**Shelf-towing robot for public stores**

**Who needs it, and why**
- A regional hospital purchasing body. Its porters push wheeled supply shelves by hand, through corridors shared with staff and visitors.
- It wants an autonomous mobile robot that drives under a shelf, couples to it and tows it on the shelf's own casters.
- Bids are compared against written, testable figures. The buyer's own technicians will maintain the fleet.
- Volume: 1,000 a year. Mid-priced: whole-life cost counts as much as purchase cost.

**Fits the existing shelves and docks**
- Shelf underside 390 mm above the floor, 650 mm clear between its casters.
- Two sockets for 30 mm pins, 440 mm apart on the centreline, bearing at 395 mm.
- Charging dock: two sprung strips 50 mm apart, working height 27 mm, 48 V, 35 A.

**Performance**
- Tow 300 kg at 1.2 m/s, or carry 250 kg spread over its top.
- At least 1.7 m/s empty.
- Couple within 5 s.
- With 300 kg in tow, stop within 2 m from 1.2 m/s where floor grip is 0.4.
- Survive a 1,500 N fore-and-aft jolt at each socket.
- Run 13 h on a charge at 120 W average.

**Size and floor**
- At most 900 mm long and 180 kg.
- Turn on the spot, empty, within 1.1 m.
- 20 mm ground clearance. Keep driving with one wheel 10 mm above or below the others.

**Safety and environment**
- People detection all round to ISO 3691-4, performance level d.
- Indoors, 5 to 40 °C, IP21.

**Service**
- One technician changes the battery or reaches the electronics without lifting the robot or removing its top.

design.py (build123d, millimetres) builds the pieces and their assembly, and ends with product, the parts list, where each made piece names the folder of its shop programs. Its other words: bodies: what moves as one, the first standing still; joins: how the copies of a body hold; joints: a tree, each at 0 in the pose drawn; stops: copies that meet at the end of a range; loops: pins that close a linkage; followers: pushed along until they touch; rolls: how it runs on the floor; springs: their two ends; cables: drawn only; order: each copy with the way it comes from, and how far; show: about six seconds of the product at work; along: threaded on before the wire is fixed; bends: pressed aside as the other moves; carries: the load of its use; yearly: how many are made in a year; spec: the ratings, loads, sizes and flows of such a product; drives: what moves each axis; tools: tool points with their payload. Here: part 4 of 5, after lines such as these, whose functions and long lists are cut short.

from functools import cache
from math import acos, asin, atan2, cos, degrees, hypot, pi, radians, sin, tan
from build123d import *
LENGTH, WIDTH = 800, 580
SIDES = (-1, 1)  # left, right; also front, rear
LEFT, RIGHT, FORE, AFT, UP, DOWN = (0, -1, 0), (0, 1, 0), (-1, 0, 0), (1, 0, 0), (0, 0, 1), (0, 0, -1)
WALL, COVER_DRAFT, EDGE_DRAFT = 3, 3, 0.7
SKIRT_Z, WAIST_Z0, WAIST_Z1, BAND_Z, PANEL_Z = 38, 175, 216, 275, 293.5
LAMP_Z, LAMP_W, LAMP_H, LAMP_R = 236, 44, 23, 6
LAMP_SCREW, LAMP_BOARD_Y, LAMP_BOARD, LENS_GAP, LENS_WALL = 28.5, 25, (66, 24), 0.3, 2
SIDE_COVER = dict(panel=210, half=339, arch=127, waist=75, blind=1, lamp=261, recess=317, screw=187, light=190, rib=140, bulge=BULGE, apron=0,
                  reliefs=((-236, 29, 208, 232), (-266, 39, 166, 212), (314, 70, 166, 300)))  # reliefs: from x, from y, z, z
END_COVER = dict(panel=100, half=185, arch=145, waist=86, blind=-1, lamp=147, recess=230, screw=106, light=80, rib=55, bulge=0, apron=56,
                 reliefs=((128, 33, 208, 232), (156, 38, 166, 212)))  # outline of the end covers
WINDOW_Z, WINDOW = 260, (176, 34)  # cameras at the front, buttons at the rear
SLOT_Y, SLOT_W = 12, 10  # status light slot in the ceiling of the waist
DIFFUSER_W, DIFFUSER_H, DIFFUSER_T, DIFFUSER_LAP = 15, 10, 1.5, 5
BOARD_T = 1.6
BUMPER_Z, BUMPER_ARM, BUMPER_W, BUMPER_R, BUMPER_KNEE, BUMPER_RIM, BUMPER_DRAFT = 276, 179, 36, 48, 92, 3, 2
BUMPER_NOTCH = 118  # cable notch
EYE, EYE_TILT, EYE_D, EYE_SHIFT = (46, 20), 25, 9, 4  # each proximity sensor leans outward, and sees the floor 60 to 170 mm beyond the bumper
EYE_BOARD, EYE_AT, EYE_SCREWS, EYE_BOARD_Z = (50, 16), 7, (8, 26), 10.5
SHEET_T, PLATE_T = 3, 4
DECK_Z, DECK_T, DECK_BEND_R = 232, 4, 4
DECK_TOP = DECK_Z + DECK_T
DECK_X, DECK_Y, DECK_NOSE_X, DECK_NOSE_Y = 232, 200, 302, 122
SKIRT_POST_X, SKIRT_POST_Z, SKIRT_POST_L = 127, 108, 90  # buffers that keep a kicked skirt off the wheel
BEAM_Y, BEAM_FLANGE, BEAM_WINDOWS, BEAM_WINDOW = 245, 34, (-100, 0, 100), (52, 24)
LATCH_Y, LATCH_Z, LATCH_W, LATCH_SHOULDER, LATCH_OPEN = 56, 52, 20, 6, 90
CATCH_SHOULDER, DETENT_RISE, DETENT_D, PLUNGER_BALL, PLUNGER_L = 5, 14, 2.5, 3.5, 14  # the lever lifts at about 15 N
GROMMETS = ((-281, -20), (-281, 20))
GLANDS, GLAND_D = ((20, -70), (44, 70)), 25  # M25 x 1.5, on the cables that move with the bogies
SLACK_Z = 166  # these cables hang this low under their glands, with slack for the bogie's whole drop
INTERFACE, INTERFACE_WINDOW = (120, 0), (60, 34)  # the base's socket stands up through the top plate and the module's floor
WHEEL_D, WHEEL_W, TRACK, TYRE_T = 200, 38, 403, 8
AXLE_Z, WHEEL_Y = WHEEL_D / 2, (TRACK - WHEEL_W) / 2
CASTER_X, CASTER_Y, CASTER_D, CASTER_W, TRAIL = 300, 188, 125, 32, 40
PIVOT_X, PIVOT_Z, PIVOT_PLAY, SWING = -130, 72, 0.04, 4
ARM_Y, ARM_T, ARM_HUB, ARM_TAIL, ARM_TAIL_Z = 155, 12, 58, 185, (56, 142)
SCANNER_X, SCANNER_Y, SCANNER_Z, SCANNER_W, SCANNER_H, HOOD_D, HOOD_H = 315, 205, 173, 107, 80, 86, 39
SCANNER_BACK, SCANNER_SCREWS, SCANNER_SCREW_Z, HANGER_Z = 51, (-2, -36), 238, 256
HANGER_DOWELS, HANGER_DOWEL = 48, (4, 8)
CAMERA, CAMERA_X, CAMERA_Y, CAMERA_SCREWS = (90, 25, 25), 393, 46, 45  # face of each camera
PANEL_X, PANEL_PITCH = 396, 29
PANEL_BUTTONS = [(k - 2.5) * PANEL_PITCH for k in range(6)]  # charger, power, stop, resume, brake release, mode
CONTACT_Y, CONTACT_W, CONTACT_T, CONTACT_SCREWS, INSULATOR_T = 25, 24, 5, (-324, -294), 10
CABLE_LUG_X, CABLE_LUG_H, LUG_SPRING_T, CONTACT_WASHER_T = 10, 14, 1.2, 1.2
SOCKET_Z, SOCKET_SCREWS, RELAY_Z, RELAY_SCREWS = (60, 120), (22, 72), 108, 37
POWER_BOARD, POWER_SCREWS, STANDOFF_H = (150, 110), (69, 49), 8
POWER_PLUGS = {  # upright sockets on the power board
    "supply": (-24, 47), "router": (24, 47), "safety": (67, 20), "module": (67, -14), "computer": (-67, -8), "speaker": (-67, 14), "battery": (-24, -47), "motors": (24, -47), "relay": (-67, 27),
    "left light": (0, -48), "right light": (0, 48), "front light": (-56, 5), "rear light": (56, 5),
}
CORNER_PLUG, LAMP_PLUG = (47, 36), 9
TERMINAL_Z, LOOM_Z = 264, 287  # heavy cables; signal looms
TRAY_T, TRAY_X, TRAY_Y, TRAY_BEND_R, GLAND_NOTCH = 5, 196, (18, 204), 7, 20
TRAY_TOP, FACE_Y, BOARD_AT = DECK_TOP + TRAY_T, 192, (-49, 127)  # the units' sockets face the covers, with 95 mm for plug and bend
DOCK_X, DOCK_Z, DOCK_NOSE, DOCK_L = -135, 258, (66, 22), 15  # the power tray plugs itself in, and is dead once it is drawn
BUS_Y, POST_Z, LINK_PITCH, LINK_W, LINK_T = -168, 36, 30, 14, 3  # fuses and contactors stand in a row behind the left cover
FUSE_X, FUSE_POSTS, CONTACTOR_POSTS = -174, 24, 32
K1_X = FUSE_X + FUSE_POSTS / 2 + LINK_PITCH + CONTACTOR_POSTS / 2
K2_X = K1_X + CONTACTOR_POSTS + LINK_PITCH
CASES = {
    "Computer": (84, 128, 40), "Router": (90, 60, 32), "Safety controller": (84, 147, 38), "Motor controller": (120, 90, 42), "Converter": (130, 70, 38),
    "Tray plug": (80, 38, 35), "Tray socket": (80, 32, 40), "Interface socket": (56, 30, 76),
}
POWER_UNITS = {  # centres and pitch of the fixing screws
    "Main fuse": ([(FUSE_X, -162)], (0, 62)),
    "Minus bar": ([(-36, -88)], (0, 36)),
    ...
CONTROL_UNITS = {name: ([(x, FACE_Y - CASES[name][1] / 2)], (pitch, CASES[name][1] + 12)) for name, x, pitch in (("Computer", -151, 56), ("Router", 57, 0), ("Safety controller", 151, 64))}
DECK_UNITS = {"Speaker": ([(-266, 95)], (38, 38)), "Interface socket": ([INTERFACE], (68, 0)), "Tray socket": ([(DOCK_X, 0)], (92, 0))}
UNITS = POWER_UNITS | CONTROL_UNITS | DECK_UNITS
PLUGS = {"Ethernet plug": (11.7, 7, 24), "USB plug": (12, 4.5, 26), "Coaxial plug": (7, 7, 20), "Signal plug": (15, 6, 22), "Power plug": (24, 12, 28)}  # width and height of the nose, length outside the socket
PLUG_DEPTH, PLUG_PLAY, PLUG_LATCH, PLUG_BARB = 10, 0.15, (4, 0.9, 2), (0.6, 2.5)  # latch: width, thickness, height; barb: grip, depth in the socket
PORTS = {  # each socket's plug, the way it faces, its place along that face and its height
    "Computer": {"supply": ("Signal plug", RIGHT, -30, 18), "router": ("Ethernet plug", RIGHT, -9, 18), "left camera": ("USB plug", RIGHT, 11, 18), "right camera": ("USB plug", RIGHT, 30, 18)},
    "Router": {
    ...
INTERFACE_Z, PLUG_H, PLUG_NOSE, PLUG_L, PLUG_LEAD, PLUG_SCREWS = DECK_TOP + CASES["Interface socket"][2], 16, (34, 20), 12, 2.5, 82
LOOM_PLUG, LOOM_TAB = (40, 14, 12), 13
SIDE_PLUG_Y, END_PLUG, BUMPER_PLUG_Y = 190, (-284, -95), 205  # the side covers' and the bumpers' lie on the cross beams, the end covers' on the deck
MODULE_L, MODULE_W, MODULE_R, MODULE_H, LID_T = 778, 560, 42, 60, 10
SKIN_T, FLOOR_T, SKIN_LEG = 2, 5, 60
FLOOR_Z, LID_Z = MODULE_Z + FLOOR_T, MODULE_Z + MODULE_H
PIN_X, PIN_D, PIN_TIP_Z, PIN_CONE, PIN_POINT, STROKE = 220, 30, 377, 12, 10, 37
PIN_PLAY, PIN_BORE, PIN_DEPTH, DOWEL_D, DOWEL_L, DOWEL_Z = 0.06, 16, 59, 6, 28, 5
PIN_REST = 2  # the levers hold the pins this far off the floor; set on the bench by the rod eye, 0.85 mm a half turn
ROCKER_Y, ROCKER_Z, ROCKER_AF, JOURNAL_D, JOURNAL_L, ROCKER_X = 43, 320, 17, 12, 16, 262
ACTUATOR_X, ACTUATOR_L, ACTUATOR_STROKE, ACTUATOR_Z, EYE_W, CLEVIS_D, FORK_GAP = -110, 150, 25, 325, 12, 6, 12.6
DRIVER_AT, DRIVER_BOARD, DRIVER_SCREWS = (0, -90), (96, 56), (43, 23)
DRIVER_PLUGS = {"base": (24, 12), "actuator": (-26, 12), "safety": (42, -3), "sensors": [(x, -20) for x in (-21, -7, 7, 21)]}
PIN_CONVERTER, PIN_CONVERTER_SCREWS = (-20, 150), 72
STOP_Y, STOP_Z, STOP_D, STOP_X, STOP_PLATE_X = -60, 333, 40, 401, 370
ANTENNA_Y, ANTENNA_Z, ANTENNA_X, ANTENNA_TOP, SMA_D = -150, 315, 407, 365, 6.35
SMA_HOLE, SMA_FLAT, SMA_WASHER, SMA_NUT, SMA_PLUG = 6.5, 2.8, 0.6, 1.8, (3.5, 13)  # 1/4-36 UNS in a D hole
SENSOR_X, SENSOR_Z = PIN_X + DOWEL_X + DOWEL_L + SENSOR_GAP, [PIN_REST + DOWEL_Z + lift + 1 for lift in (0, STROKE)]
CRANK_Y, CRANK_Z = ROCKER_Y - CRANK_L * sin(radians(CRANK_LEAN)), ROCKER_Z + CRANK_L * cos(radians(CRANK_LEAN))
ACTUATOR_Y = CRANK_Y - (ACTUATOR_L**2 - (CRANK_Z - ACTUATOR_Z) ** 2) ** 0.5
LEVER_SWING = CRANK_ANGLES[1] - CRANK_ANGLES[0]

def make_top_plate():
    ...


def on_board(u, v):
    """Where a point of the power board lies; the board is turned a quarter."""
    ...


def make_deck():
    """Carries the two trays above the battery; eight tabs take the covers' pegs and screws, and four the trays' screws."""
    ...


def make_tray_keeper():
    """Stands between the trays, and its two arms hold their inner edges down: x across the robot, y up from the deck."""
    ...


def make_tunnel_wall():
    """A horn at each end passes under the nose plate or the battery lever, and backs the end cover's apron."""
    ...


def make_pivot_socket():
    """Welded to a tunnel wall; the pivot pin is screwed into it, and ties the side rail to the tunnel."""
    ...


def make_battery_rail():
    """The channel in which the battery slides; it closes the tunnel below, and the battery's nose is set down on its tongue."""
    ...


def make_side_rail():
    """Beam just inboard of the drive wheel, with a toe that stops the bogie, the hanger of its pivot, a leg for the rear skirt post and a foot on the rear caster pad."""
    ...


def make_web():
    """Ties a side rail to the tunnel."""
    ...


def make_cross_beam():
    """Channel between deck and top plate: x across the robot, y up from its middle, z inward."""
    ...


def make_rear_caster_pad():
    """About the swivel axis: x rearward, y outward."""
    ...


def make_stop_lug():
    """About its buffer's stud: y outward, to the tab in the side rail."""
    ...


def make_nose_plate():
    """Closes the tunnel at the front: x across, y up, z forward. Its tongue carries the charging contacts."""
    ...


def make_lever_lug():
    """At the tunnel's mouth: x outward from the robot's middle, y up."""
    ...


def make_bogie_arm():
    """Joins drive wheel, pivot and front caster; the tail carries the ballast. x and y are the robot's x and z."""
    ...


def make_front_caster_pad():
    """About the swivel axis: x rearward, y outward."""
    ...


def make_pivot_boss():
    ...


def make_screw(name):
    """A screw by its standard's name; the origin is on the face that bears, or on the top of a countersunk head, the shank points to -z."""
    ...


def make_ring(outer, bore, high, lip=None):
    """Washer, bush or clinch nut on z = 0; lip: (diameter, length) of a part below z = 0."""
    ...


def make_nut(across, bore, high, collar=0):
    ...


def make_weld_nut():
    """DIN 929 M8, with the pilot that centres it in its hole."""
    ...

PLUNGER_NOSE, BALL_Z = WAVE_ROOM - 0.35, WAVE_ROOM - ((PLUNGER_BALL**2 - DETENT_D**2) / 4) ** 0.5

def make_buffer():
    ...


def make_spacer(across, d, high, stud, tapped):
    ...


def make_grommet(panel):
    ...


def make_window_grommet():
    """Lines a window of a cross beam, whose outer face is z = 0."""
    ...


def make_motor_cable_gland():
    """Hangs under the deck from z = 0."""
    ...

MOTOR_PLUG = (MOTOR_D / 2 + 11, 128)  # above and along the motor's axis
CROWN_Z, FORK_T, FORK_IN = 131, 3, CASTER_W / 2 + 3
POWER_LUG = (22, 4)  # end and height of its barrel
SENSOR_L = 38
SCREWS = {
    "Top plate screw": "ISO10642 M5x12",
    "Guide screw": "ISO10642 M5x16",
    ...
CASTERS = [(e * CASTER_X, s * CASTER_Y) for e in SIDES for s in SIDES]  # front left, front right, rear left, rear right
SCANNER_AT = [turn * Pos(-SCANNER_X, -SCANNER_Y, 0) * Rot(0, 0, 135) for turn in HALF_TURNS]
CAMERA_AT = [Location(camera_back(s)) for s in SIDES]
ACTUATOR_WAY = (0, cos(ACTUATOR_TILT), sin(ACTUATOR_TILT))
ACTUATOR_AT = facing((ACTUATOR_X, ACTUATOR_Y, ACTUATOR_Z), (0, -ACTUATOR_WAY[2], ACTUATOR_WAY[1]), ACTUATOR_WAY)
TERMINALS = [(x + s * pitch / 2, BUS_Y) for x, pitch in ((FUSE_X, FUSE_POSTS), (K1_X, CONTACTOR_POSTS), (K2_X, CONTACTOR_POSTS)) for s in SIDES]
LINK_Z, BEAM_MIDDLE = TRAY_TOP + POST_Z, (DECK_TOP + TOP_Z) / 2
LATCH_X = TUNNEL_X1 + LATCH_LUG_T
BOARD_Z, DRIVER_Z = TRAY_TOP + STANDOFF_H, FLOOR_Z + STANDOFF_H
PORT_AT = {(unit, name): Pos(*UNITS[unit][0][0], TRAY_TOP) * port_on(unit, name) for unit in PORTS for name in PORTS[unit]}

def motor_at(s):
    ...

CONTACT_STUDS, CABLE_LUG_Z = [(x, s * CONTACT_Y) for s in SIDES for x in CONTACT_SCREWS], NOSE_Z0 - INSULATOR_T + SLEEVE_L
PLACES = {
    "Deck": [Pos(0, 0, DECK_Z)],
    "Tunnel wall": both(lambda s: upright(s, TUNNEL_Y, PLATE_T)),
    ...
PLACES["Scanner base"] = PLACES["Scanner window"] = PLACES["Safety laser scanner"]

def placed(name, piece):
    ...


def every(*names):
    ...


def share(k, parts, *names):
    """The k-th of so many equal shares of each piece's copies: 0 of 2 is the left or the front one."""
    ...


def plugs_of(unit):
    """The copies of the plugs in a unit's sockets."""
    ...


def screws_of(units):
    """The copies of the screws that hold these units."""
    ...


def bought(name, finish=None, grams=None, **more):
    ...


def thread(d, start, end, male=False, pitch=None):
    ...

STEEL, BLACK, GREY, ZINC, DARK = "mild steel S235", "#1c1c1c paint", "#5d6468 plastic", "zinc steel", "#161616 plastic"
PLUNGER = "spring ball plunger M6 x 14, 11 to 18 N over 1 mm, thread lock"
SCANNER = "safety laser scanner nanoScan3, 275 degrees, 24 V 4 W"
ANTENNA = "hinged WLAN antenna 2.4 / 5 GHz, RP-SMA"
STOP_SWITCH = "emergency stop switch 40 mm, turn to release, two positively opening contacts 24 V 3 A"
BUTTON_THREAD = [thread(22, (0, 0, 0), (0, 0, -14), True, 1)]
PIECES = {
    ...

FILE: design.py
    "Precharge resistor": bought("aluminium-cased resistor 33 ohm 25 W", "aluminium", 15),
    "Pin converter": bought("DC-DC converter 48 V to 24 V 60 W", "aluminium", 290),
    "Motor controller": bought("two-channel servo controller 48 V, 2 x 30 A peak, with safe stop 1, safe torque off, brake outputs and CAN", "aluminium", 750),
    "Converter": bought("DC-DC converter 48 V to 24 V 240 W", "aluminium", 550),
    "Computer": bought("fanless industrial computer 24 V 30 W", "#3a3d40 paint", 900),
    "Router": bought("WLAN router with four Ethernet ports 24 V 5 W", "#d8dadc plastic", 150),
    "Speaker": bought("speaker 8 ohm 2 W", DARK, 60),
    "Safety controller": bought("flat-cased safety controller for vehicles 24 V 6 W, PL d, with speed monitor and Ethernet", "#f2c200 plastic", 520),
    "Interface socket": bought("keyed docking socket with 2 power, 20 signal and 1 coaxial contacts", "#9aa0a4 plastic", 120),
    "Interface plug": bought("keyed, floating docking plug with 2 power, 20 signal and 1 coaxial contacts", "#9aa0a4 plastic", 70),
    "Tray socket": bought("touch-proof, floating drawer socket 60 V: 2 contacts 80 A, 6 contacts 20 A, 24 signal contacts that break first", "#9aa0a4 plastic", 160),
    "Tray plug": bought("drawer plug 60 V: 2 contacts 80 A, 6 contacts 20 A, 24 signal contacts", "#9aa0a4 plastic", 140),
    "Ethernet plug": bought("RJ45 plug with boot", "#2f8f4e plastic", 4),
    "USB plug": bought("latching USB-A plug", DARK, 6),
    "Coaxial plug": bought("FAKRA coaxial plug", "#2456a8 plastic", 4),
    "Signal plug": bought("keyed, latching plug, up to 16 poles 5 A", DARK, 4),
    "Power plug": bought("keyed, latching plug, up to 4 poles 60 V 60 A", DARK, 20),
    "Loom connector": bought("keyed, latching wire-to-wire connector, 10 poles 3 A, with fixing tab", DARK, 9),
    "Safety laser scanner": bought(SCANNER, DARK, 450, threads=[thread(5, (s * SCANNER_W / 2, y, SCANNER_SCREW_Z - SCANNER_Z - SCANNER_H), (s * (SCANNER_W / 2 - 9), y, SCANNER_SCREW_Z - SCANNER_Z - SCANNER_H)) for s in SIDES for y in SCANNER_SCREWS]),
    "Scanner base": bought(SCANNER, "#f2c200 paint", 150),
    "Scanner window": bought(SCANNER, "#0b0b0d plastic", 70),
    "Depth camera": bought("wide-angle stereo depth camera, 105 x 79 degrees, USB 5 V 2 W", "aluminium", 72, threads=[thread(3, (s * CAMERA_SCREWS / 2, 0, 0), (s * CAMERA_SCREWS / 2, 0, 5)) for s in SIDES]),
    "Panel button": bought("lit push button 22 mm 24 V", "stainless steel", 25, threads=BUTTON_THREAD),
    "Mode key switch": bought("key switch 22 mm, three positions, 24 V", "stainless steel", 35, threads=BUTTON_THREAD),
    "Brake release switch": bought("hold-to-run push button 22 mm 24 V, two contacts", DARK, 25, threads=BUTTON_THREAD),
    "Charger inlet": bought("touch-proof charger socket 22 mm, three poles, 60 V 15 A, with a break contact that the plug forces open", DARK, 25, threads=BUTTON_THREAD),
    "Button nut": bought("panel nut M22 x 1", "nickel", 5, threads=[thread(22, (0, 0, 0), (0, 0, 3), pitch=1)]),
    "Emergency stop button": bought(STOP_SWITCH, "#d8231a plastic", 35, threads=[thread(22, (0, 0, 0), (0, 0, -16), True, 1.5)]),
    "Stop contact block": bought(STOP_SWITCH, "#f2c200 plastic", 40, threads=[thread(22, (0, 0, 0), (0, 0, -13), pitch=1.5)]),
    "Antenna socket": bought("RP-SMA bulkhead jack", "brass", 4, threads=[thread(SMA_D, (0, 0, 0), (0, 0, 10), True, 0.7)]),
    "Antenna washer": bought("toothed lock washer 1/4 inch", "brass", 0.3),
    "Antenna nut": bought("panel nut 1/4-36", "brass", 0.35, threads=[thread(SMA_D, (0, 0, 0), (0, 0, SMA_NUT), pitch=0.7)]),
    "Antenna plug": bought(ANTENNA, "nickel", 4, threads=[thread(SMA_D, (0, 0, SMA_PLUG[0]), (0, 0, 10 - SKIN_T), pitch=0.7)]),
    "Antenna": bought(ANTENNA, DARK, 6),
    "Pin sensor": bought("inductive sensor M8 x 1, flush, 2 mm range, 24 V PNP, normally open", "nickel", 14, threads=[thread(8, (0, 0, 0), (0, 0, 30), True, 1)]),
    "Side light strip": bought("RGB LED strip 24 V 4 W, 380 mm", "#ff3a40 plastic", 10),
    "End light strip": bought("RGB LED strip 24 V 2 W, 160 mm", "#ff3a40 plastic", 4),
    "Deck grommet": bought("grommet 19 x 25 for 4 mm sheet", "black rubber", 3, material="rubber EPDM"),
    "Window grommet": bought("oblong grommet 52 x 24 for 3 mm sheet", "black rubber", 3, material="rubber EPDM"),
    "Motor cable gland": bought("split cable gland M25 x 1.5 with multi-hole insert", DARK, 18, threads=[thread(GLAND_D, (0, 0, 0), (0, 0, 10), True, 1.5)]),
    "Gland nut": bought("gland lock nut M25 x 1.5", DARK, 3, threads=[thread(GLAND_D, (0, 0, 0), (0, 0, 5), pitch=1.5)]),
    "Cable lug": bought("angled ring terminal 6 mm2 M5, tinned copper", "nickel", 3),
    "Power lug": bought("ring terminal 10 mm2 M5, tinned copper", "nickel", 6),
    # fasteners
    "Beam clinch nut": bought("CLINCH M5"),
    "Skirt post": bought("hexagon spacer M6 x 90, male and female, thread lock", ZINC, 60, threads=[thread(6, (0, 0, 0), (0, 0, -8), True), thread(6, (0, 0, SKIRT_POST_L), (0, 0, SKIRT_POST_L - 12))]),
    "Contact sleeve": bought("brass spacer sleeve 8 x 5.3 x 12", "brass", 3),
    "Lever shim": bought("shim ring DIN 988 8 x 14 x 0.5", "steel", 0.4),
    "Cover clinch nut": bought("CLINCH M6"),
    "Module weld nut": bought("hexagon weld nut DIN 929 M8", BLACK, 6, material=STEEL, threads=[thread(8, (0, 0, 6.5), (0, 0, -0.9))]),
    "Board spacer": bought("hexagon spacer M3 x 8, male and female", "brass", 2, threads=[thread(3, (0, 0, 0), (0, 0, -4.5), True), thread(3, (0, 0, STANDOFF_H), (0, 0, STANDOFF_H - 6))]),
    "Cover screw": bought("fairing screw M6 x 10 with 11 x 3.8 collar and 17 mm head, nylon patch", "blackened steel", 8, threads=[thread(6, (0, 0, 0), (0, 0, -10), True)]),
    "Cover washer": bought("rubber washer 11 x 17 x 1", "black rubber", 0.2, material="rubber EPDM"),
    "Lever shoulder screw": bought("shoulder screw DIN 923 M6 x 6, thread lock", ZINC, 7, threads=[thread(6, (0, 0, 0), (0, 0, -7), True)]),
    "Lever catch screw": bought("shoulder screw DIN 923 M6 x 5, thread lock", ZINC, 7, threads=[thread(6, (0, 0, 0), (0, 0, -7), True)]),
    "Ball plunger": bought(PLUNGER, "blackened steel", 2, threads=[thread(6, (0, 0, PLUNGER_NOSE), (0, 0, PLUNGER_NOSE - PLUNGER_L), True)]),
    "Plunger ball": bought(PLUNGER, "steel", 0.18),
    "Lever wave washer": bought("DIN137 M8"),
    "Bumper spring washer": bought("DIN137 M4"),
    "Contact washer": bought("large washer ISO 7093 M5", ZINC, 1.5),
    "Lug spring washer": bought("conical spring washer DIN 6796 M5, pressed flat", ZINC, 0.7),
    "Pivot washer": bought("ISO7089 M20"),
    "Scanner washer": bought("ISO7089 M5"),
    "Terminal washer": bought("DIN137 M5"),
    "Lifting plug": bought("ISO4026 M8x8"),
    "Hub set screw": bought("ISO4026 M6x6"),
    "Hanger dowel": bought(f"ISO2338 {HANGER_DOWEL[0]}x{HANGER_DOWEL[1]}"),
    "Block washer": bought("ISO7089 M4"),
    "Contact nut": bought("ISO7040 M5"),
    **{name: bought("ISO4035 M8x1") for name in ("Sensor nut", "Rod nut")},
    "Pin dowel": bought(f"hardened, ground dowel pin ISO 8734 A {DOWEL_D} m6 x {DOWEL_L}", "steel", 6),
    "Clevis pin": bought("grooved clevis pin 6 x 24", ZINC, 7),
    "Clevis clip": bought("DIN6799 5"),
    **{name: bought(size) for name, size in SCREWS.items()},
}
for name, piece in PIECES.items():
    if "bought" not in piece:
        piece["folder"] = name.lower().replace(" ", "_")

# ================================================================ bodies, joints and joins
HANDS, ENDS = ("left", "right"), ("front", "rear")
CORNERS = [f"{end} {hand}" for end in ENDS for hand in HANDS]
BODIES, JOINTS, STOPS, JOINS, BENDS = {"frame": []}, [], [], [], []


def hinge(name, on, moves, at, axis, **more):
    JOINTS.append({"name": name, "type": "hinge", "on": on, "moves": moves, "at": list(at), "axis": list(axis), **more})


def join(kind, copies, *others):
    JOINS.extend([copy, other, kind] for copy in copies for other in others)


for k, (s, hand) in enumerate(zip(SIDES, HANDS)):
    n = k + 1
    BODIES[f"{hand} bogie"] = share(k, 2, "Bogie arm", "Pivot boss", "Front caster pad", "Pivot bush", "Ballast plate", "Ballast bolt", "Drive gearbox", "Drive motor", "Drive brake", "Drive encoder", "Wheel spindle", "Spindle screw", "Wheel bearing inner ring", "Bearing spacer", "Bearing lock nut") + share(k, 4, "Caster plate", "Caster screw, thread lock")
    BODIES[f"{hand} wheel"] = share(k, 2, "Wheel rim", "Drive tyre", "Wheel bearing outer ring", "Gearbox shaft", "Shaft key", "Drive ring", "Ring screw", "Coupling disc", "Coupling hub", "Hub set screw")
    hinge(f"{hand} bogie pivot", "frame", f"{hand} bogie", (PIVOT_X, s * ARM_Y, PIVOT_Z), (0, 1, 0), range=[-SWING, SWING], holds_by="load")  # passive: the floor sets it
    hinge(f"{hand} drive wheel", f"{hand} bogie", f"{hand} wheel", (0, s * TRACK / 2, AXLE_Z), (0, 1, 0))
    front_buffer, rear_buffer = share(k, 2, "Rubber buffer")
    STOPS += [{"joint": f"{hand} bogie pivot", "at": SWING, "between": [f"Front caster pad-{n}", f"Side rail-{n}"]}, {"joint": f"{hand} bogie pivot", "at": -SWING, "between": [f"Bogie arm-{n}", rear_buffer]}]
    BENDS.append([front_buffer, f"Front caster pad-{n}"])
    # MAG fillet welds, stitched on the sheet
    join("weld", [f"Tunnel wall-{n}"], "Deck-1", "Battery rail-1", "Nose plate-1", f"Pivot socket-{n}", f"Lever lug-{n}", f"Rear caster pad-{n}", f"Web-{n}", f"Web-{n + 2}")
    join("weld", [f"Side rail-{n}"], "Deck-1", f"Rear caster pad-{n}", f"Web-{n}", f"Web-{n + 2}", *share(k, 2, "Stop lug"))
    join("weld", ["Deck-1"], f"Cross beam-{n}", f"Web-{n}", f"Web-{n + 2}")
    join("weld", [f"Bogie arm-{n}"], f"Pivot boss-{n}", f"Front caster pad-{n}")
    join("weld", [f"Module side-{n}"], "Module floor-1", "Module front-1", "Module rear-1")
    join("press", share(k, 2, "Pivot bush"), f"Pivot boss-{n}")
    join("press", share(k, 2, "Wheel bearing outer ring"), f"Wheel rim-{n}")
    join("weld", share(k, 2, "Module weld nut"), f"Cross beam-{n}")  # projection welds
    join("press", share(k, 2, "Beam clinch nut", "Hanger dowel"), f"Cross beam-{n}")
    join("overmould", [f"Drive tyre-{n}"], f"Wheel rim-{n}")
    for kind in ("Side", "End"):  # acrylic transfer tape
        join("glue", [f"{kind} diffuser-{n}"], f"{kind} cover-{n}", f"{kind} light strip-{n}")
        join("glue", share(k + 2 * (kind == "End"), 4, "Lamp lens"), f"{kind} cover-{n}")
    # the shelf pins
    BODIES[f"{ENDS[k]} pin"] = share(k, 2, "Shelf pin", "Pin dowel")
    JOINTS.append({"name": f"{ENDS[k]} pin lift", "type": "slide", "on": "frame", "moves": f"{ENDS[k]} pin", "at": [s * PIN_X, 0, LID_Z], "axis": list(UP), "range": [-PIN_REST, STROKE]})
    STOPS += [{"joint": f"{ENDS[k]} pin lift", "at": -PIN_REST, "between": [f"Shelf pin-{n}", "Module floor-1"]}, {"joint": f"{ENDS[k]} pin lift", "at": STROKE, "between": [f"Shelf pin-{n}", f"Pin guide-{n}"]}]
    join("press", share(k, 2, "Pin dowel"), f"Shelf pin-{n}")

for k, (corner, (x, y)) in enumerate(zip(CORNERS, CASTERS)):
    BODIES[f"{corner} fork"], BODIES[f"{corner} caster"] = share(k, 4, "Caster fork"), share(k, 4, "Caster wheel", "Caster tread")
    hinge(f"{corner} swivel", f"{HANDS[k]} bogie" if x < 0 else "frame", f"{corner} fork", (x, y, CROWN_Z), UP)
    hinge(f"{corner} caster wheel", f"{corner} fork", f"{corner} caster", (x + TRAIL, y, CASTER_D / 2), (0, 1, 0))

BODIES |= {"rocker": every("Rocker shaft", "Pin lever", "Rocker crank") + ["Clevis pin-2", "Clevis clip-2"], "actuator": ["Pin actuator-1"], "actuator rod": every("Actuator rod", "Rod eye", "Rod nut"), "battery lever": ["Battery lever-1"], "plunger ball": ["Plunger ball-1"]}
hinge("rocker", "frame", "rocker", (0, ROCKER_Y, ROCKER_Z), FORE, range=[0, LEVER_SWING])
hinge("actuator eye", "frame", "actuator", (ACTUATOR_X, ACTUATOR_Y, ACTUATOR_Z), AFT, range=[-0.5, 1.5])
# The actuator runs from one limit switch to the other: in, the pins hang 2 mm off the floor; out, the levers stand 1 mm clear of the dowels.
JOINTS.append({"name": "pin actuator", "type": "slide", "on": "actuator", "moves": "actuator rod", "at": [ACTUATOR_X, CRANK_Y, CRANK_Z], "axis": list(ACTUATOR_WAY), "range": [0, ACTUATOR_STROKE]})
# With the rear cover off and the lever up, the battery slides out by its handle; it is listed with the frame
hinge("battery lever", "frame", "battery lever", (LATCH_X, -LATCH_Y, LATCH_Z), AFT, range=[0, LATCH_OPEN], holds_by=["Lever wave washer-2", "Battery lever-1"])
JOINTS.append({"name": "lever detent", "type": "slide", "on": "frame", "moves": "plunger ball", "at": [LATCH_X, LATCH_Y, LATCH_Z + DETENT_RISE], "axis": list(AFT), "range": [-0.9, 0.1]})
STOPS += [{"joint": "battery lever", "at": 0, "between": ["Battery lever-1", "Lever catch screw-1"]}, {"joint": "battery lever", "at": LATCH_OPEN, "between": ["Battery lever-1", "Lever stop screw-1"]}]
join("weld", every("Module front", "Module rear", "Deck post", "Bolt post", "Actuator ear", "Stop button plate", "Sensor bracket"), "Module floor-1")
join("weld", every("Pin lever", "Rocker crank"), "Rocker shaft-1")
join("weld", every("Tray keeper"), "Deck-1")
join("press", every("Cover clinch nut"), "Deck-1")
for unit in PORTS:
    join("snap", plugs_of(unit), f"{unit}-1")


# ================================================================ order of assembly
def put(copies, way=UP, travel=80, **more):
    return {"put": [copies] if isinstance(copies, str) else copies, "from": list(way), "travel": travel, **more}


def own_way(copies, travel=30):
    """Each copy goes in along its own axis; those that come the same way go together."""
    ways = {}
    for copy in copies:
        name, _, number = copy.rpartition("-")
        ways.setdefault(tuple(round(v, 4) for v in Plane(PLACES[name][int(number) - 1]).z_dir), []).append(copy)
    return [put(some, way, travel) for way, some in ways.items()]


def group(name, first, steps, way=UP, travel=120):
    """Built aside, and then put in."""
    return [{"group": name, "steps": [{"put": [first] if isinstance(first, str) else first}, *steps]}, put(f"@{name}", way, travel)]


def bogie_steps(k):
    s, hand, mine = SIDES[k], HANDS[k], lambda *names: share(k, 2, *names)
    out, inward = (0, s, 0), (0, -s, 0)
    inner, outer = [put(list(rings), out, 50) for rings in zip(mine("Wheel bearing inner ring"), mine("Wheel bearing outer ring"))]
    return group(f"{hand} bogie", mine("Bogie arm"), [
        put(mine("Pivot boss"), inward, 40), put(mine("Front caster pad")), *own_way(mine("Pivot bush")),
        put(mine("Drive gearbox", "Gearbox shaft", "Drive motor", "Drive brake", "Drive encoder"), inward, 160),
        put(mine("Wheel spindle"), out, 100), put(mine("Spindle screw"), out, 100),
        *group(f"{hand} wheel", mine("Wheel rim"), [{"put": mine("Drive tyre"), "in_place": "poured"}, inner, put(mine("Bearing spacer"), out, 50), outer], out),  # the tyre is injected round the rim
        put(mine("Bearing lock nut"), out), put(mine("Drive ring"), out), put(mine("Ring screw"), out),
        put(mine("Coupling disc"), out), put(mine("Shaft key"), UP, 110), put(mine("Coupling hub"), out), put(mine("Hub set screw"), UP, 110),
        *[put(plate, inward, 120) for plate in mine("Ballast plate")], put(mine("Ballast bolt"), inward, 120),
        *caster_steps(k),
    ], DOWN, 260) + [put(mine("Pivot washer"), out), put(mine("Pivot pin"), out, 220)]


def caster_steps(k):
    return [put(share(k, 4, "Caster plate", "Caster fork", "Caster wheel", "Caster tread"), DOWN, 160), put(share(k, 4, "Caster screw, thread lock"), DOWN, 160)]


def cover_steps(k, kind, out):
    mine, inward, lamps = lambda *names: share(k, 2, *names), tuple(-v for v in out), k + 2 * (kind == "End")
    light = group(f"{kind.lower()} light {k + 1}", mine(f"{kind} diffuser"), [put(mine(f"{kind} light strip"), (out[1], out[0], 0), 420)])
    return group(f"{kind.lower()} cover {k + 1}", mine(f"{kind} cover"), [*light, *[put(share(lamps, 4, name), inward, 100) for name in ("Lamp lens", "Lamp board", "Lamp screw")]], out, 160) + [put(share(lamps, 4, name), out, 110) for name in ("Cover washer", "Cover screw")]


def tray_steps(k, name, units, *more):
    """A tray is built and wired on a bench, slid in from its side, and plugged from there."""
    out, plugs = (0, SIDES[k], 0), [step for unit in PORTS if unit in units for step in own_way(plugs_of(unit), PLUG_DEPTH + 2)]
    inner, outer = ([step for step in plugs if (step["from"] == list(out)) == faces_cover] for faces_cover in (False, True))
    return group(name.lower(), f"{name}-1", [put(every(*units)), put(screws_of(units)), *more, *inner], out, 300) + [put(share(k, 2, "Tray screw"), out, 100), *outer]


def pin_steps(k):
    mine = lambda *names: share(k, 2, *names)
    pin = group(f"{ENDS[k]} pin", mine("Shelf pin"), own_way(mine("Pin dowel")), DOWN, 90)
    return group(f"{ENDS[k]} guide", mine("Pin guide"), [put(mine("Pin wiper")), put(mine("Guide seal")), *pin])


ORDER = [
    # weld the chassis upside down on its deck; a stepped mandrel through each side rail's pilot hole is drawn tight against its pivot socket's face
    {"put": ["Deck-1"]}, put(every("Tunnel wall"), DOWN), *own_way(every("Pivot socket")), put("Battery rail-1", DOWN),
    *[step for k, s in enumerate(SIDES) for step in group(f"{HANDS[k]} rail", share(k, 2, "Side rail"), [put(share(k, 2, "Stop lug"), (0, -s, 0), 30)], DOWN, 220)],
    put(every("Web"), DOWN, 220), put(every("Rear caster pad"), DOWN, 140), {"put": ["Nose plate-1"], "path": [[0, 0, 22], [-90, 0, 0]]}, put("Lever lug-1", LEFT), put("Lever lug-2", RIGHT),
    put(every("Tray keeper")), *[step for k in range(2) for step in group(f"{ENDS[k]} beam", share(k, 2, "Cross beam"), own_way(share(k, 2, "Module weld nut"), 20))],
    # drill, ream and tap each pivot in line from one jig bush, and coat the chassis; then its nuts, grommets and buffers
    *own_way(every("Beam clinch nut"), 40), *own_way(every("Hanger dowel")), *own_way(every("Cover clinch nut"), 12), put(every("Deck grommet")), *own_way(every("Window grommet")), put(every("Motor cable gland"), DOWN), put(every("Gland nut")), put(every("Rubber buffer"), DOWN, 20),
    *own_way(every("Loom connector")), *own_way(every("Connector screw")),
    # running gear
    *bogie_steps(0), *bogie_steps(1), *caster_steps(2), *caster_steps(3), *own_way(every("Skirt post")),
    *[put(share(k, 2, "Skirt buffer"), (0, s, 0), 30) for k, s in enumerate(SIDES)],
    # battery socket and charging contacts
    put(every("Battery socket", "Socket contact"), AFT, 600), put(every("Socket screw"), FORE),
    *group("charging contacts", "Contact insulator-1", [put(every("Charging contact"), DOWN), put(every("Contact sleeve")), put(every("Contact screw"), DOWN), put(every("Cable lug", "Contact washer")), put(every("Lug spring washer")), put(every("Contact nut"))], DOWN),
    put(every("Insulator screw")), put("Charge relay-1", FORE), put(every("Relay screw"), FORE),
    # sockets and sensors
    put(every(*DECK_UNITS)), put(screws_of(DECK_UNITS)),
    *[step for k, s in enumerate(SIDES) for step in group(f"{ENDS[k]} scanner", share(k, 2, "Scanner bracket"), [put(share(k, 2, "Safety laser scanner", "Scanner base", "Scanner window"), DOWN), *own_way(share(k, 2, "Scanner washer")), *own_way(share(k, 2, "Scanner screw"))], (s, 0, 0))],
    *own_way(every("Hanger screw")),
    *group("cameras", "Camera bracket-1", [*own_way(every("Depth camera")), *own_way(every("Camera screw, thread lock"))]),
    *group("control panel", "Control panel-1", [put(every("Charger inlet", "Panel button", "Brake release switch", "Mode key switch"), AFT), put(every("Button nut"), FORE)]),
    put(every("Bracket screw, thread lock")),
    # the base's harness is laid, plugged and tied here, up to the loom connectors, the two docking sockets and the trays' plugs; it has no step of its own
    # battery, and its lever
    put(every("Ball plunger", "Plunger ball"), AFT), put("Battery-1", AFT, 620), put("Lever stop screw-1", AFT), put("Lever wave washer-1", AFT), {"put": ["Battery lever-1"], "path": [[15, 0, 0], [0, 0, 40], [70, 0, 0]]}, put("Lever wave washer-2", AFT), put("Lever shim-1", AFT), put(every("Lever shoulder screw", "Lever catch screw"), AFT),
    # top plate with its bumpers, whose leads are then plugged in the open ends of the cross beams
    *group("top", "Top plate-1", [*[step for k in range(4) for step in group(f"bumper {k + 1}", share(k, 4, "Corner bumper"), [put(share(k, 4, "Proximity board")), *own_way(share(k, 4, "Proximity screw"))], DOWN)], put(every("Bumper spring washer"), DOWN), put(every("Bumper screw"), DOWN)]),
    put(every("Top plate screw")),
    # the pin module, built and cycled on a bench
    *group("module", "Module floor-1", [
        put(every("Deck post", "Bolt post", "Actuator ear", "Stop button plate", "Sensor bracket")), put("Module side-1", (0, -1, 0), 140), put("Module side-2", (0, 1, 0), 140), put("Module front-1", FORE), put("Module rear-1", AFT),
        # coat the weldment; then the mechanism, with lithium EP grease on the wipers, the guides' bores and slots, the dowels and the levers' lower edges
        put(every("Spring mandrel")), put(every("Guide screw")[-2:], DOWN), put(every("Pin spring")), *pin_steps(0), *pin_steps(1), put(every("Guide screw")[:-2], DOWN),
        # cranks and levers are welded in a jig that clocks them by the eye and the lower edges, not by the hexagon
        *group("rocker", "Rocker shaft-1", [put(every("Rocker crank"), FORE, 220), put(share(0, 2, "Pin lever"), FORE, 120), put(share(1, 2, "Pin lever"), AFT, 120), put("Bearing block-1", FORE), put("Bearing block-2", AFT)]),
        put(every("Block washer")), put(every("Block screw")),
        # with the actuator on its inner limit switch, the eye is turned until the pins hang at their rest, and locked
        *group("actuator", every("Pin actuator", "Actuator rod"), [put("Rod nut-1", ACTUATOR_WAY, 30), put("Rod eye-1", ACTUATOR_WAY, 40)]), put(every("Clevis pin"), AFT, 35), put(every("Clevis clip"), UP, 40),
        *own_way(every("Pin sensor"), 25), *own_way(every("Sensor nut"), 40),
        put(share(1, 2, "Board spacer")), put("Pin driver board-1"), put(share(1, 2, "Board screw")), put("Pin converter-1"), put(every("Converter screw")), put("Interface plug-1"), put(every("Plug screw")),
        put("Emergency stop button-1", AFT), put("Stop contact block-1", FORE, 30), put("Antenna socket-1", FORE, 14), put("Antenna washer-1", AFT), put("Antenna nut-1", AFT), put(every("Antenna plug", "Antenna"), AFT),
        put("Module deck-1"), put(every("Deck screw")), put(every("Deck strip")), put(every("Strip screw")),
    ]),
    # it is lowered by two eye bolts, shut, and docks its plug; set screws then plug their holes
    put(every("Module bolt"), UP, 100), put(every("Lifting plug")),
    # the trays go in, and come out for service, with top plate and module in place
    *tray_steps(0, "Power tray", POWER_UNITS, put(every("Bus link", "Power lug")), put(every("Terminal washer")), put(every("Terminal screw"))),
    *tray_steps(1, "Control tray", CONTROL_UNITS, put(share(0, 2, "Board spacer")), put("Power board-1"), put(share(0, 2, "Board screw"))),
    # covers last, each plugged by the slack in its lead before it is offered up
    *[step for k, s in enumerate(SIDES) for step in cover_steps(k, "End", (s, 0, 0))],
    *[step for k, s in enumerate(SIDES) for step in cover_steps(k, "Side", (0, s, 0))],
]

# ================================================================ harness
# 48 V, 60 A: battery - socket - tray socket and plug - 60 A fuse - link - contactor 1 - link - contactor 2 - motor controller (2 x 11 A rated, 2 x 28 A peak); back by the minus bar; 10 mm2
# Precharge: relay and 33 ohm lie across contactor 2. The safety controller closes contactor 1 and the relay (1.7 A), and contactor 2 after 0.5 s
# 48 V, 5 A, switched: contactor 2 - 5 A fuse - interface - pin converter - 24 V, 2.5 A - pin driver board - pin actuator. Either contactor cuts all three drives
# 48 V, 35 A: dock contacts - lugs - charge relay with its fuse - the socket's power pins; 6 mm2. The contacts are dead until the relay closes
# 48 V, 12 A: charger inlet - 15 A fuse - battery; 2.5 mm2. It wakes and charges a flat battery, and meanwhile feeds the brake release
#   Any plug in the inlet, live or dead, opens its break contact; that is a safety input, and holds contactors, torque and brake outputs off. A broken lead does the same
# On and off: the first panel button goes to the socket's wake contacts, and the battery's own switch opens all rails
# 48 V, 10 A fuse - converter - 24 V, 10 A - power board, whose self-resetting fuses feed computer, router, lights, the motor controller's logic and the safety controller
# 3.3 V, 1 A: made on the power board for its controller, gyroscope, speaker amplifier and the eight proximity boards
# Motors: three phases in 4 mm2 from the motor controller; encoder, thermistor and 24 V brake in a second cable from its encoder inputs and brake outputs
# Safety controller: feeds and reads the scanners and the four pin sensors, and reads stop button, panel, charger inlet and wheel speeds; Ethernet to the router
#   Each pin's two sensors read 1/0 down and 0/1 up. 0/0 (between the ends, no supply, a loose plug) and 1/1 are no state: the robot stands
#   It chooses the scanners' fields by speed and by the pins: bare, entering a shelf, or coupled
#   A scanner or the stop button gives a stop of category 1: the motors brake on a watched ramp, and then torque, contactors and brakes drop
#   Ramp and field are set for a floor that grips with 0.4. Bare: 1 m/s2 needs 0.22, and the field is 2.5 m at 1.96 m/s. With 300 kg in tow: 0.6 m/s2 needs 0.34, and the field is 1.7 m at 1.2 m/s
#   With the shelf the rear casters keep 210 N on that ramp. When the spring brakes alone stop it, with 320 N, they keep about 185 N
#   It allows more than 1.2 m/s only while both pins are down and the mode key stands at its position for nothing on top: from 1.96 m/s the spring brakes need 2.5 m with 250 kg there, and 2.8 m with 300 kg in tow
#   The brake release works only while it is held and the contactors are open, and through the safety controller
# Plugs: the module docks at the interface; each cover and each bumper has one plug, at a loom connector
#   Each lead holds its own return: three cores to a lamp board, four to a light strip or a proximity board
#   Power tray: all but the four motor cables go through its drawer plug
#   Control tray: the cased units are unplugged at their faces. The power board's leads swing out with the tray, and are unplugged as they come clear of the top plate
# The looms lie in the channels of the cross beams, and are tied to these at their windows and tie holes
CABLES = []
RED, GREY_PVC, BLACK_PVC, ORANGE, YELLOW, GREEN = "#c0281e plastic", "#8b8f94 plastic", "black rubber", "#e8731a plastic", "#e6c229 plastic", "#2f8f4e plastic"
PLUG_Z, DRIVER_PLUG_Z = BOARD_Z + BOARD_T + 1, DRIVER_Z + BOARD_T + 1


def cable(d, finish, *corners_, moving=None):
    """A cable along straight runs, bent at 3.3 diameters; moving: the body that holds its first end."""
    points, radius = [Vector(p) for p in corners_], 3.3 * d
    ways = [(b - a).normalized() for a, b in zip(points, points[1:])]
    through = [(points[0], ways[0])]
    for corner, before, after in zip(points[1:], ways, ways[1:]):
        lead = radius * tan(radians(before.get_angle(after)) / 2)
        through += [(corner - before * lead, before), (corner + after * lead, after)]
    through.append((points[-1], ways[-1]))
    through = [p for k, p in enumerate(through) if not k or (p[0] - through[k - 1][0]).length > 1]
    CABLES.append({"d": d, "finish": finish, "through": [[moving if moving and not k else "frame", [round(v, 1) for v in p], [round(v, 3) for v in way]] for k, (p, way) in enumerate(through)]})


def down_to(x, y, z=PLUG_Z, high=LOOM_Z):
    return (x, y, high), (x, y, z)


def up_from(*place, **more):
    return reversed(down_to(*place, **more))


def outside(e, y, z):
    """Before a window of the front (-1) or rear cross beam."""
    return e * (DECK_X + 26), y, z


def centre(name):
    return UNITS[name][0][0]


def plug(unit, name, aside=0):
    """The end of the plug in that socket."""
    return tuple((PORT_AT[unit, name] * Pos(aside, -0.75, PLUGS[PORTS[unit][name][0]][2])).position)


def board_plug(name):
    return on_board(*POWER_PLUGS[name])


def corner_plug(e, s, k):
    return on_board(s * (CORNER_PLUG[0] - 6 + 6 * k), -e * CORNER_PLUG[1])


# Each lead to the control tray takes a lane along a cross beam, out to the room behind the right cover: x, that room's y, and z
LANES = {e: [(e * (TRAY_X + 4.5 + 5 * i), FACE_Y + 58 + 9 * i, DECK_TOP + 7 + 5.5 * j) for j in range(7) for i in range(3)] for e in SIDES}


def to_face(e, y, z, *socket):
    """By the lowest free lane to a unit's socket."""
    (x, out, high), end = LANES[e].pop(0), plug(*socket)
    return (x, y, z), (x, out, high), (end[0], out, end[2]), end


def to_board(e, y, z, at, lane=None):
    """By the highest free lane to a socket of the power board."""
    x, out, high = lane or LANES[e].pop()
    return (x, y, z), (x, out, high), (at[0], out, LOOM_Z), *down_to(*at)


(_, FUSE_Y), (BAR_X, BAR_Y), (PRE_X, PRE_Y), (RESISTOR_X, _) = map(centre, ("Main fuse", "Minus bar", "Precharge relay", "Precharge resistor"))
CONVERTER_FACE, LUG_AXIS = centre("Converter")[0] - CASES["Converter"][0] / 2, LINK_Z + POWER_LUG[1]
DOCK_FRONT, DOCK_REAR = (DOCK_X + e * CASES["Tray socket"][0] / 2 for e in SIDES)
DOCK_SIDE, DOCK_BACK = CASES["Tray socket"][1] / 2, -TRAY_Y[0] - CASES["Tray plug"][1]
SOCKET_FRONT, SOCKET_REAR = (INTERFACE[0] + e * CASES["Interface socket"][0] / 2 for e in SIDES)


def on_fuse(x):
    """Down to one of the fuse holder's small terminals."""
    return down_to(FUSE_X + x, FUSE_Y + 18, LINK_Z - 4)


def from_dock(x):
    """Out of the back of the tray's plug, and up to the looms."""
    return (DOCK_X + x, DOCK_BACK, 270), (DOCK_X + x, DOCK_BACK - 10, 270), (DOCK_X + x, DOCK_BACK - 30, LOOM_Z)


def to_dock(x, y, z):
    """Past the left gland, to the rear end of the tray's plug."""
    return (x, y, z), (DOCK_REAR, y, z)


# battery to the tray socket; on the power tray: fuse, contactors and motor controller
for (x, y), s, finish in zip(GROMMETS, SIDES, (RED, BLACK_PVC)):
    cable(8, finish, (x - 3, y, SOCKET_Z[1]), (x - 3, y, TERMINAL_Z), (DOCK_FRONT - 20, s * 10, TERMINAL_Z), (DOCK_FRONT, s * 10, TERMINAL_Z))
(fuse_in, _), (k2_out, _), plus, minus = TERMINALS[0], TERMINALS[-1], *(plug("Motor controller", "feed", aside) for aside in (4, -4))
cable(8, RED, (DOCK_X - 32, DOCK_BACK, TERMINAL_Z), (DOCK_X - 32, DOCK_BACK - 20, TERMINAL_Z), (fuse_in, BUS_Y + 44, LUG_AXIS), (fuse_in, BUS_Y + POWER_LUG[0], LUG_AXIS))
cable(8, BLACK_PVC, (DOCK_X + 32, DOCK_BACK, TERMINAL_Z), (DOCK_X + 32, BAR_Y, TERMINAL_Z), (BAR_X - 29, BAR_Y, TERMINAL_Z))
cable(8, RED, (k2_out + POWER_LUG[0], BUS_Y, LUG_AXIS), (k2_out + 32, BUS_Y, LUG_AXIS), (plus[0] - 12, *plus[1:]), plus)
cable(8, BLACK_PVC, (BAR_X + 24, BAR_Y - 7, minus[2]), (BAR_X + 24, *minus[1:]), minus)
# precharge, and the switched supply of the module
POST_SIDE, POST_LEVEL, LOW = BUS_Y + LINK_W / 2, LINK_Z - 2, TRAY_TOP + 8
cable(2.5, RED, (TERMINALS[4][0], POST_SIDE, POST_LEVEL), (TERMINALS[4][0], -140, POST_LEVEL), *down_to(PRE_X + 6, PRE_Y - 6, TRAY_TOP + 26, POST_LEVEL + 4))
cable(2.5, RED, (PRE_X + 14, PRE_Y, LOW), (RESISTOR_X - 14, PRE_Y, LOW))
cable(2.5, RED, (RESISTOR_X + 14, PRE_Y, LOW), (k2_out - 3, PRE_Y, LOW), (k2_out - 3, -136, POST_LEVEL), (k2_out - 3, POST_SIDE, POST_LEVEL))

cable(2.5, RED, (k2_out + 3, POST_SIDE, POST_LEVEL), (k2_out + 3, -140, POST_LEVEL), (k2_out - 20, -132, LOOM_Z), *on_fuse(17))
cable(2.5, RED, *from_dock(-14), *on_fuse(11))
for d, x, y in ((2.5, -12, -46), (3.4, -20, -52)):  # returns of module and charger
    cable(d, BLACK_PVC, (BAR_X + x, BAR_Y + 7, 270), *to_dock(BAR_X + x, y, 270))
for s, finish in zip(SIDES, (RED, BLACK_PVC)):
    cable(2.5, finish, (DOCK_REAR, 2 * s, 258), (SOCKET_FRONT, 2 * s, 258))
# cable charger, and its interlock
cable(3.4, RED, *from_dock(-22), *on_fuse(-1))
for finish, s in zip((RED, BLACK_PVC), SIDES):
    y, z = PANEL_BUTTONS[0] + 3 * s, BEAM_MIDDLE + 2 * s
    cable(3.4, finish, (PANEL_X - 30, y, WINDOW_Z), (PANEL_X - 60, y, WINDOW_Z), outside(1, -20, z), (DOCK_REAR + 50, -20, z), (DOCK_REAR + 15, -10, z), (DOCK_REAR, -10, z))
y, z = PANEL_BUTTONS[0], WINDOW_Z + 5
cable(3, YELLOW, (PANEL_X - 30, y, z), (PANEL_X - 50, y, z), outside(1, -14, 260), *to_face(1, -14, 260, "Safety controller", "panel", 7))
# charging
for s, finish in zip(SIDES, (RED, BLACK_PVC)):
    cable(6, finish, *[(CONTACT_SCREWS[0] + CABLE_LUG_X, s * CONTACT_Y, z) for z in (CABLE_LUG_Z + CABLE_LUG_H, RELAY_Z - 20)])
    cable(6, finish, (-328, s * 7, RELAY_Z + 20), (-328, s * 7, 154), (-286, s * 7, 154), (-286, s * 7, SOCKET_Z[1]))
cable(3, GREY_PVC, (-318, 24, RELAY_Z + 20), (-318, 24, 150), (-276, 20, 185), (-276, 20, 271), *to_board(-1, 17, 271, board_plug("relay")))
cable(3, GREY_PVC, (-276, -20, SOCKET_Z[1]), (-276, -20, 271), *to_board(-1, -17, 271, board_plug("battery")))
# 24 V
y = BAR_Y - 4
cable(3.4, RED, *reversed(on_fuse(5)), (-70, -122, LOOM_Z), (0, -106, 276), (CONVERTER_FACE - 25, y, 270), (CONVERTER_FACE, y, 270))
cable(3.4, BLACK_PVC, (BAR_X + 29, BAR_Y + 3, 262), (CONVERTER_FACE, BAR_Y + 3, 262))
cable(5, GREY_PVC, (CONVERTER_FACE, y, 253), (2, y, 253), *to_dock(2, -32, 253))
for d, x, z, name in ((5, -10, 254, "supply"), (3.5, -24, 262, "motors")):
    cable(d, GREY_PVC, (DOCK_X + x, DOCK_SIDE, z), (DOCK_X + x, 38, z), *to_board(-1, 38, z, board_plug(name)))
x, y, z = plug("Computer", "supply")
cable(4, GREY_PVC, (x, y, z), (x, y + 18, z), (board_plug("computer")[0], y + 18, LOOM_Z), *down_to(*board_plug("computer")))
x, y, z = plug("Router", "supply")
cable(3.5, GREY_PVC, (x, y, z), (x, y - 18, z), (x - 24, y - 18, LOOM_Z), *down_to(*board_plug("router")))
x, y, z = plug("Safety controller", "supply")
cable(4.5, GREY_PVC, (x, y, z), (x - 18, y, z), (x - 48, y, LOOM_Z), *down_to(*board_plug("safety")))
for d, finish, name, lane, end in ((6, YELLOW, "stop", 0, -42), (3.5, GREY_PVC, "logic", 7, -26)):
    x, y, z = plug("Motor controller", name)
    cable(d, finish, (x, y, z), (lane, y, z), (lane, BAR_Y, 272 if lane else z), *to_dock(lane, end, 262))
# drive motors, with a slack bend between bogie and deck; over the power tray they run to its face
for s, hand, (x, y) in zip(SIDES, HANDS, GLANDS):
    for d, finish, k, name in ((8.5, ORANGE, -1, "motor"), (5.5, GREEN, 1, "encoder")):
        start = [(motor_at(s) * Pos(MOTOR_PLUG[0], -6 * k, MOTOR_PLUG[1] - 12 - run)).position for run in (0, 26)]
        lane, out, end = x + 4.5 * k, -FACE_Y - 67 + 10 * s + 7 * k, plug("Motor controller", f"{hand} {name}")
        cable(d, finish, *start, (lane, y, SLACK_Z), (lane, y, LOOM_Z), (lane, out, LOOM_Z), (end[0], out, end[2]), end, moving=f"{hand} bogie")
# power button and stop circuit
for k, x in enumerate((K1_X, K2_X)):
    cable(3, YELLOW, *from_dock(10 + 8 * k), *down_to(x + 9, BUS_Y + 35, TRAY_TOP + 18), (x + 9, BUS_Y + 19, TRAY_TOP + 18))
cable(3, YELLOW, *from_dock(0), *down_to(PRE_X + 3, PRE_Y + 6, TRAY_TOP + 26))
cable(6, YELLOW, (DOCK_REAR, 10, 264), (DOCK_REAR + 20, 10, 264), (DOCK_REAR + 65, 28, 264), *to_face(1, 28, 264, "Safety controller", "power tray"))
cable(5, YELLOW, (SOCKET_REAR, 0, 258), *to_face(1, 0, 258, "Safety controller", "module"))
y, (x, socket_y) = PANEL_BUTTONS[1], (GROMMETS[0][0] + 3.5, GROMMETS[0][1] - 6)
along = [outside(1, -8, 273), (TRAY_X + 14, -8, 273), (SOCKET_REAR + 10, 20, 273), (DOCK_FRONT - 8, 20, 273), (-TRAY_X - 20, -10, 273), outside(-1, -10, 273)]
cable(3, GREY_PVC, (PANEL_X - 30, y, WINDOW_Z), (PANEL_X - 50, y, WINDOW_Z), *along, (x, socket_y, 273), (x, socket_y, SOCKET_Z[1]))
for k, y in enumerate(PANEL_BUTTONS[2:]):
    cable(3.5, GREY_PVC, (PANEL_X - 30, y, WINDOW_Z), (PANEL_X - 50, y, WINDOW_Z), outside(1, y / 6, 265), *to_face(1, y / 6, 265, "Safety controller", "panel", 3.5 - 3.5 * k))
# scanners: supply and switching outputs, and Ethernet
for e, end, at in zip(SIDES, ENDS, SCANNER_AT):
    for k, (finish, unit) in enumerate(((YELLOW, "Safety controller"), (GREEN, "Router"))):
        start, y = [(at * Pos(12 * k, -SCANNER_BACK - 14 - run, 239)).position for run in (0, 13)], e * (116 - 6 * k)
        cable(4.5, finish, *start, outside(e, y, 260), *to_face(e, y, 260, unit, f"{end} scanner"))
# computer, cameras, speaker and antenna
for s, hand, at in zip(SIDES, HANDS, CAMERA_AT):
    cable(4, BLACK_PVC, *[(at * Pos(-s * 36, 0, -run)).position for run in (0, 25)], outside(-1, s * 3, WINDOW_Z), *to_face(-1, s * 3, WINDOW_Z, "Computer", f"{hand} camera"))
for unit, name in (("Computer", "computer"), ("Safety controller", "safety")):
    (x0, y, z0), (x1, _, z1) = plug(unit, "router"), plug("Router", name)
    cable(4.5, GREEN, (x0, y, z0), (x0, y + 26, z0), (x1, y + 26, z1), (x1, y, z1))
cable(3, GREY_PVC, *up_from(centre("Speaker")[0], 88, DECK_TOP + 18, high=268), *to_board(-1, 88, 268, board_plug("speaker")))
cable(3, BLACK_PVC, (SOCKET_REAR, 8, 266), *to_face(1, 8, 266, "Router", "antenna"))
cable(5.5, GREY_PVC, (SOCKET_REAR, -8, 280), *to_board(1, -8, 280, board_plug("module")))
# bumpers: both proximity boards to one plug in the end of the cross beam, and from there to the power board
EYE_Z, EYE_END, LAMP_BACK = BUMPER_Z + EYE_BOARD_Z - 2, EYE[0] - EYE_AT + EYE_BOARD[0], LAMP_BOARD_Y + BOARD_T + 4
BEAM_PLUG_X, LOOM_END, LOOM_AXIS = DECK_X - SHEET_T - LOOM_PLUG[2] / 2, LOOM_PLUG[0] / 2, DECK_TOP + LOOM_PLUG[2] / 2
for e in SIDES:
    for s in SIDES:
        here = lambda *points: [(e * x, s * y, z) for x, y, z in points]
        x, y = LENGTH / 2, WIDTH / 2
        to_plug = lambda dx: [(BEAM_PLUG_X + 22, BEAM_Y + 4.5, EYE_Z), (BEAM_PLUG_X + dx, BEAM_Y + 4.5, BEAM_MIDDLE), (BEAM_PLUG_X + dx, BUMPER_PLUG_Y + LOOM_END, BEAM_MIDDLE)]
        cable(2.5, BLACK_PVC, *here((x - EYE_END, y - EYE[1], EYE_Z), (x - BUMPER_NOTCH, y - EYE[1], EYE_Z), (x - BUMPER_NOTCH, BEAM_Y + 4.5, EYE_Z), *to_plug(1.5)))
        cable(2.5, BLACK_PVC, *here((x - EYE[1], y - EYE_END, EYE_Z), (x - EYE[1], y - BUMPER_NOTCH, EYE_Z), (335, y - BUMPER_NOTCH, EYE_Z), (262, BEAM_Y + 2, EYE_Z), *to_plug(-1.5)))
        onward = to_board(e, -130, 274, corner_plug(e, s, 1)) if s < 0 else to_board(e, 168, 283, corner_plug(e, s, 1), (e * (TRAY_X + 4.5), FACE_Y + 52, 283))
        cable(3.5, BLACK_PVC, *here((BEAM_PLUG_X, BUMPER_PLUG_Y - LOOM_END, BEAM_MIDDLE), (BEAM_PLUG_X, 168, BEAM_MIDDLE)), *onward)
# covers: the leads of two lamps and the status strip are tied in the middle of each, and lie in a loop that lets the cover come 300 mm off; from its plug to the power board
STRIP_Z, STRIP_OUT = WAIST_Z1 + WALL + DIFFUSER_H / 2, DIFFUSER_LAP + 9
for s, hand, end in zip(SIDES, HANDS, ENDS):
    here = lambda *points: [(-s * x, -s * y, z) for x, y, z in points]  # given for the left and the front cover
    u, y, slot, light = DECK_X + LOOM_PLUG[2] / 2, LAMP_BACK - WIDTH / 2, SLOT_Y - WIDTH / 2, SIDE_COVER["light"]
    loop, high, low = y + 26, LAMP_Z + 8, STRIP_Z - 1
    slack = lambda k: [(k, y, LAMP_Z), (k, loop + k, high), (-70, loop + k, high), (-70, loop + k, low), (u, loop + k, low), (u, loop + k, BEAM_MIDDLE - k), (u, -SIDE_PLUG_Y - LOOM_END, BEAM_MIDDLE - k)]
    onward = lambda k, at: (*here((u, LOOM_END - SIDE_PLUG_Y, BEAM_MIDDLE + k), (u, -108, BEAM_MIDDLE + k)), *to_board(-s, s * 108, BEAM_MIDDLE + k, at))
    cable(2.5, GREY_PVC, *here((light, slot, STRIP_Z), (light + STRIP_OUT, slot, STRIP_Z), (light + STRIP_OUT, y, STRIP_Z + 4), *slack(0)))
    cable(2.5, GREY_PVC, *onward(0, board_plug(f"{hand} light")))
    for k in SIDES:
        cable(3, GREY_PVC, *here((k * (SIDE_COVER["lamp"] - LAMP_PLUG), y, LAMP_Z), *slack(3.5 * k)))
        cable(3, GREY_PVC, *onward(3.5 * k, corner_plug(-s * k, s, 0)))
    (u, v), x, slot, light = END_PLUG, LAMP_BACK - LENGTH / 2, SLOT_Y - LENGTH / 2, END_COVER["light"]
    under, low, near, far = STRIP_Z + 3, STRIP_Z, x + 22, x + 49
    slack = lambda k: [(x + 4, k, under), (far - k, k, under + 4), (far - k, -v - k, low), (near + k, -v - k, low), (near + k, v + k, low), (u - LOOM_END - 10, v + k, LOOM_AXIS), (u - LOOM_END, v + k, LOOM_AXIS)]
    onward = lambda k, at: (*here((u + LOOM_END, v + k, LOOM_AXIS), (u + LOOM_END + 8, v + k, LOOM_AXIS), (-DECK_X - 10, v + k + 10, 260)), *to_board(s, -s * (v + k + 10), 260, at))
    cable(2.5, GREY_PVC, *here((slot, light, STRIP_Z), (slot, light + STRIP_OUT, STRIP_Z), (x + 4, light + STRIP_OUT, under), *slack(0)))
    cable(2.5, GREY_PVC, *onward(0, board_plug(f"{end} light")))
    for k in SIDES:
        cable(3, GREY_PVC, *here((x, k * (END_COVER["lamp"] - LAMP_PLUG), LAMP_Z), (x + 4, k * 112, LAMP_Z), (x + 4, k * 98, under), *slack(3.5 * k)))
        cable(3, GREY_PVC, *onward(3.5 * k, corner_plug(s, -s * k, 2)))
# pin module
MODULE_LOOM = 350
on_driver = lambda p, high=MODULE_LOOM: down_to(DRIVER_AT[0] + p[0], DRIVER_AT[1] + p[1], DRIVER_PLUG_Z, high)
from_plug = lambda x, y=0: up_from(INTERFACE[0] + x, INTERFACE[1] + y, INTERFACE_Z + PLUG_H, MODULE_LOOM)
on_converter = lambda x, y: down_to(PIN_CONVERTER[0] + x, PIN_CONVERTER[1] + y, FLOOR_Z + 25, MODULE_LOOM)
cable(5.5, GREY_PVC, *from_plug(-12, -6), *on_driver(DRIVER_PLUGS["base"]))
cable(4, RED, *from_plug(-12, 6), *on_converter(50, 10))
cable(4, RED, *reversed(on_converter(30, -20)), *on_driver((DRIVER_PLUGS["base"][0] - 6, DRIVER_PLUGS["base"][1])))
cable(4, YELLOW, *from_plug(-3, -6), *on_driver(DRIVER_PLUGS["safety"]))
cable(4, YELLOW, *from_plug(14, -6), (165, STOP_Y, MODULE_LOOM), (260, STOP_Y, MODULE_LOOM), (295, STOP_Y, STOP_Z), (STOP_PLATE_X - PLATE_T - 44, STOP_Y, STOP_Z))
x = MODULE_L / 2 - SKIN_T - 10
cable(3, BLACK_PVC, *from_plug(6, -6), (160, ANTENNA_Y, MODULE_LOOM), (x - 11, ANTENNA_Y, MODULE_LOOM), (x - 11, ANTENNA_Y, ANTENNA_Z), (x, ANTENNA_Y, ANTENNA_Z))
cable(4, BLACK_PVC, *[(ACTUATOR_AT * Pos(31, -19 - run, 0)).position for run in (0, 25)], *on_driver(DRIVER_PLUGS["actuator"], 336), moving="actuator")
for k, (e, z) in enumerate((e, FLOOR_Z + z) for e in SIDES for z in SENSOR_Z):
    x, y = SENSOR_X + SENSOR_L, -160 - 6 * (k % 2)
    cable(3, BLACK_PVC, (e * x, 0, z), (e * (x + 14), 0, z), (e * (x + 14), -86, z), (e * 250, -86, z), (e * 190, y, z), (e * 55, y, 332), *on_driver(DRIVER_PLUGS["sensors"][k], 332))

if __name__ == "__main__":
    assembly = Compound(children=[
        *placed("Deck", make_deck()),  # Deck
        *placed("Tunnel wall", make_tunnel_wall()),  # Tunnel wall
        *placed("Pivot socket", make_pivot_socket()),  # Pivot socket
        *placed("Battery rail", make_battery_rail()),  # Battery rail
        *placed("Side rail", make_side_rail()),  # Side rail
        *placed("Web", make_web()),  # Web
        *placed("Cross beam", make_cross_beam()),  # Cross beam
        *placed("Rear caster pad", make_rear_caster_pad()),  # Rear caster pad
        *placed("Stop lug", make_stop_lug()),  # Stop lug
        *placed("Nose plate", make_nose_plate()),  # Nose plate
        *placed("Lever lug", make_lever_lug()),  # Lever lug
        *placed("Tray keeper", make_tray_keeper()),  # Tray keeper
        *placed("Cover clinch nut", make_ring(11, 6, 4, (8.7, 0.9))),  # Cover clinch nut
        *placed("Beam clinch nut", make_ring(8.7, 5, 2, (6.4, 0.9))),  # Beam clinch nut
        *placed("Module weld nut", make_weld_nut()),  # Module weld nut
        *placed("Rubber buffer", make_buffer()),  # Rubber buffer
        *placed("Deck grommet", make_grommet(DECK_T)),  # Deck grommet
        *placed("Window grommet", make_window_grommet()),  # Window grommet
        *placed("Motor cable gland", make_motor_cable_gland()),  # Motor cable gland
        *placed("Gland nut", make_nut(30, GLAND_D, 5)),  # Gland nut
        *placed("Skirt post", make_spacer(10, 6, SKIRT_POST_L, 8, 12)),  # Skirt post
        *placed("Skirt buffer", make_buffer()),  # Skirt buffer
        *placed("Top plate", make_top_plate()),  # Top plate
        *placed("Top plate screw", make_screw(SCREWS["Top plate screw"])),  # Top plate screw
        *placed("Bogie arm", make_bogie_arm()),  # Bogie arm
        *placed("Pivot boss", make_pivot_boss()),  # Pivot boss
        *placed("Front caster pad", make_front_caster_pad()),  # Front caster pad
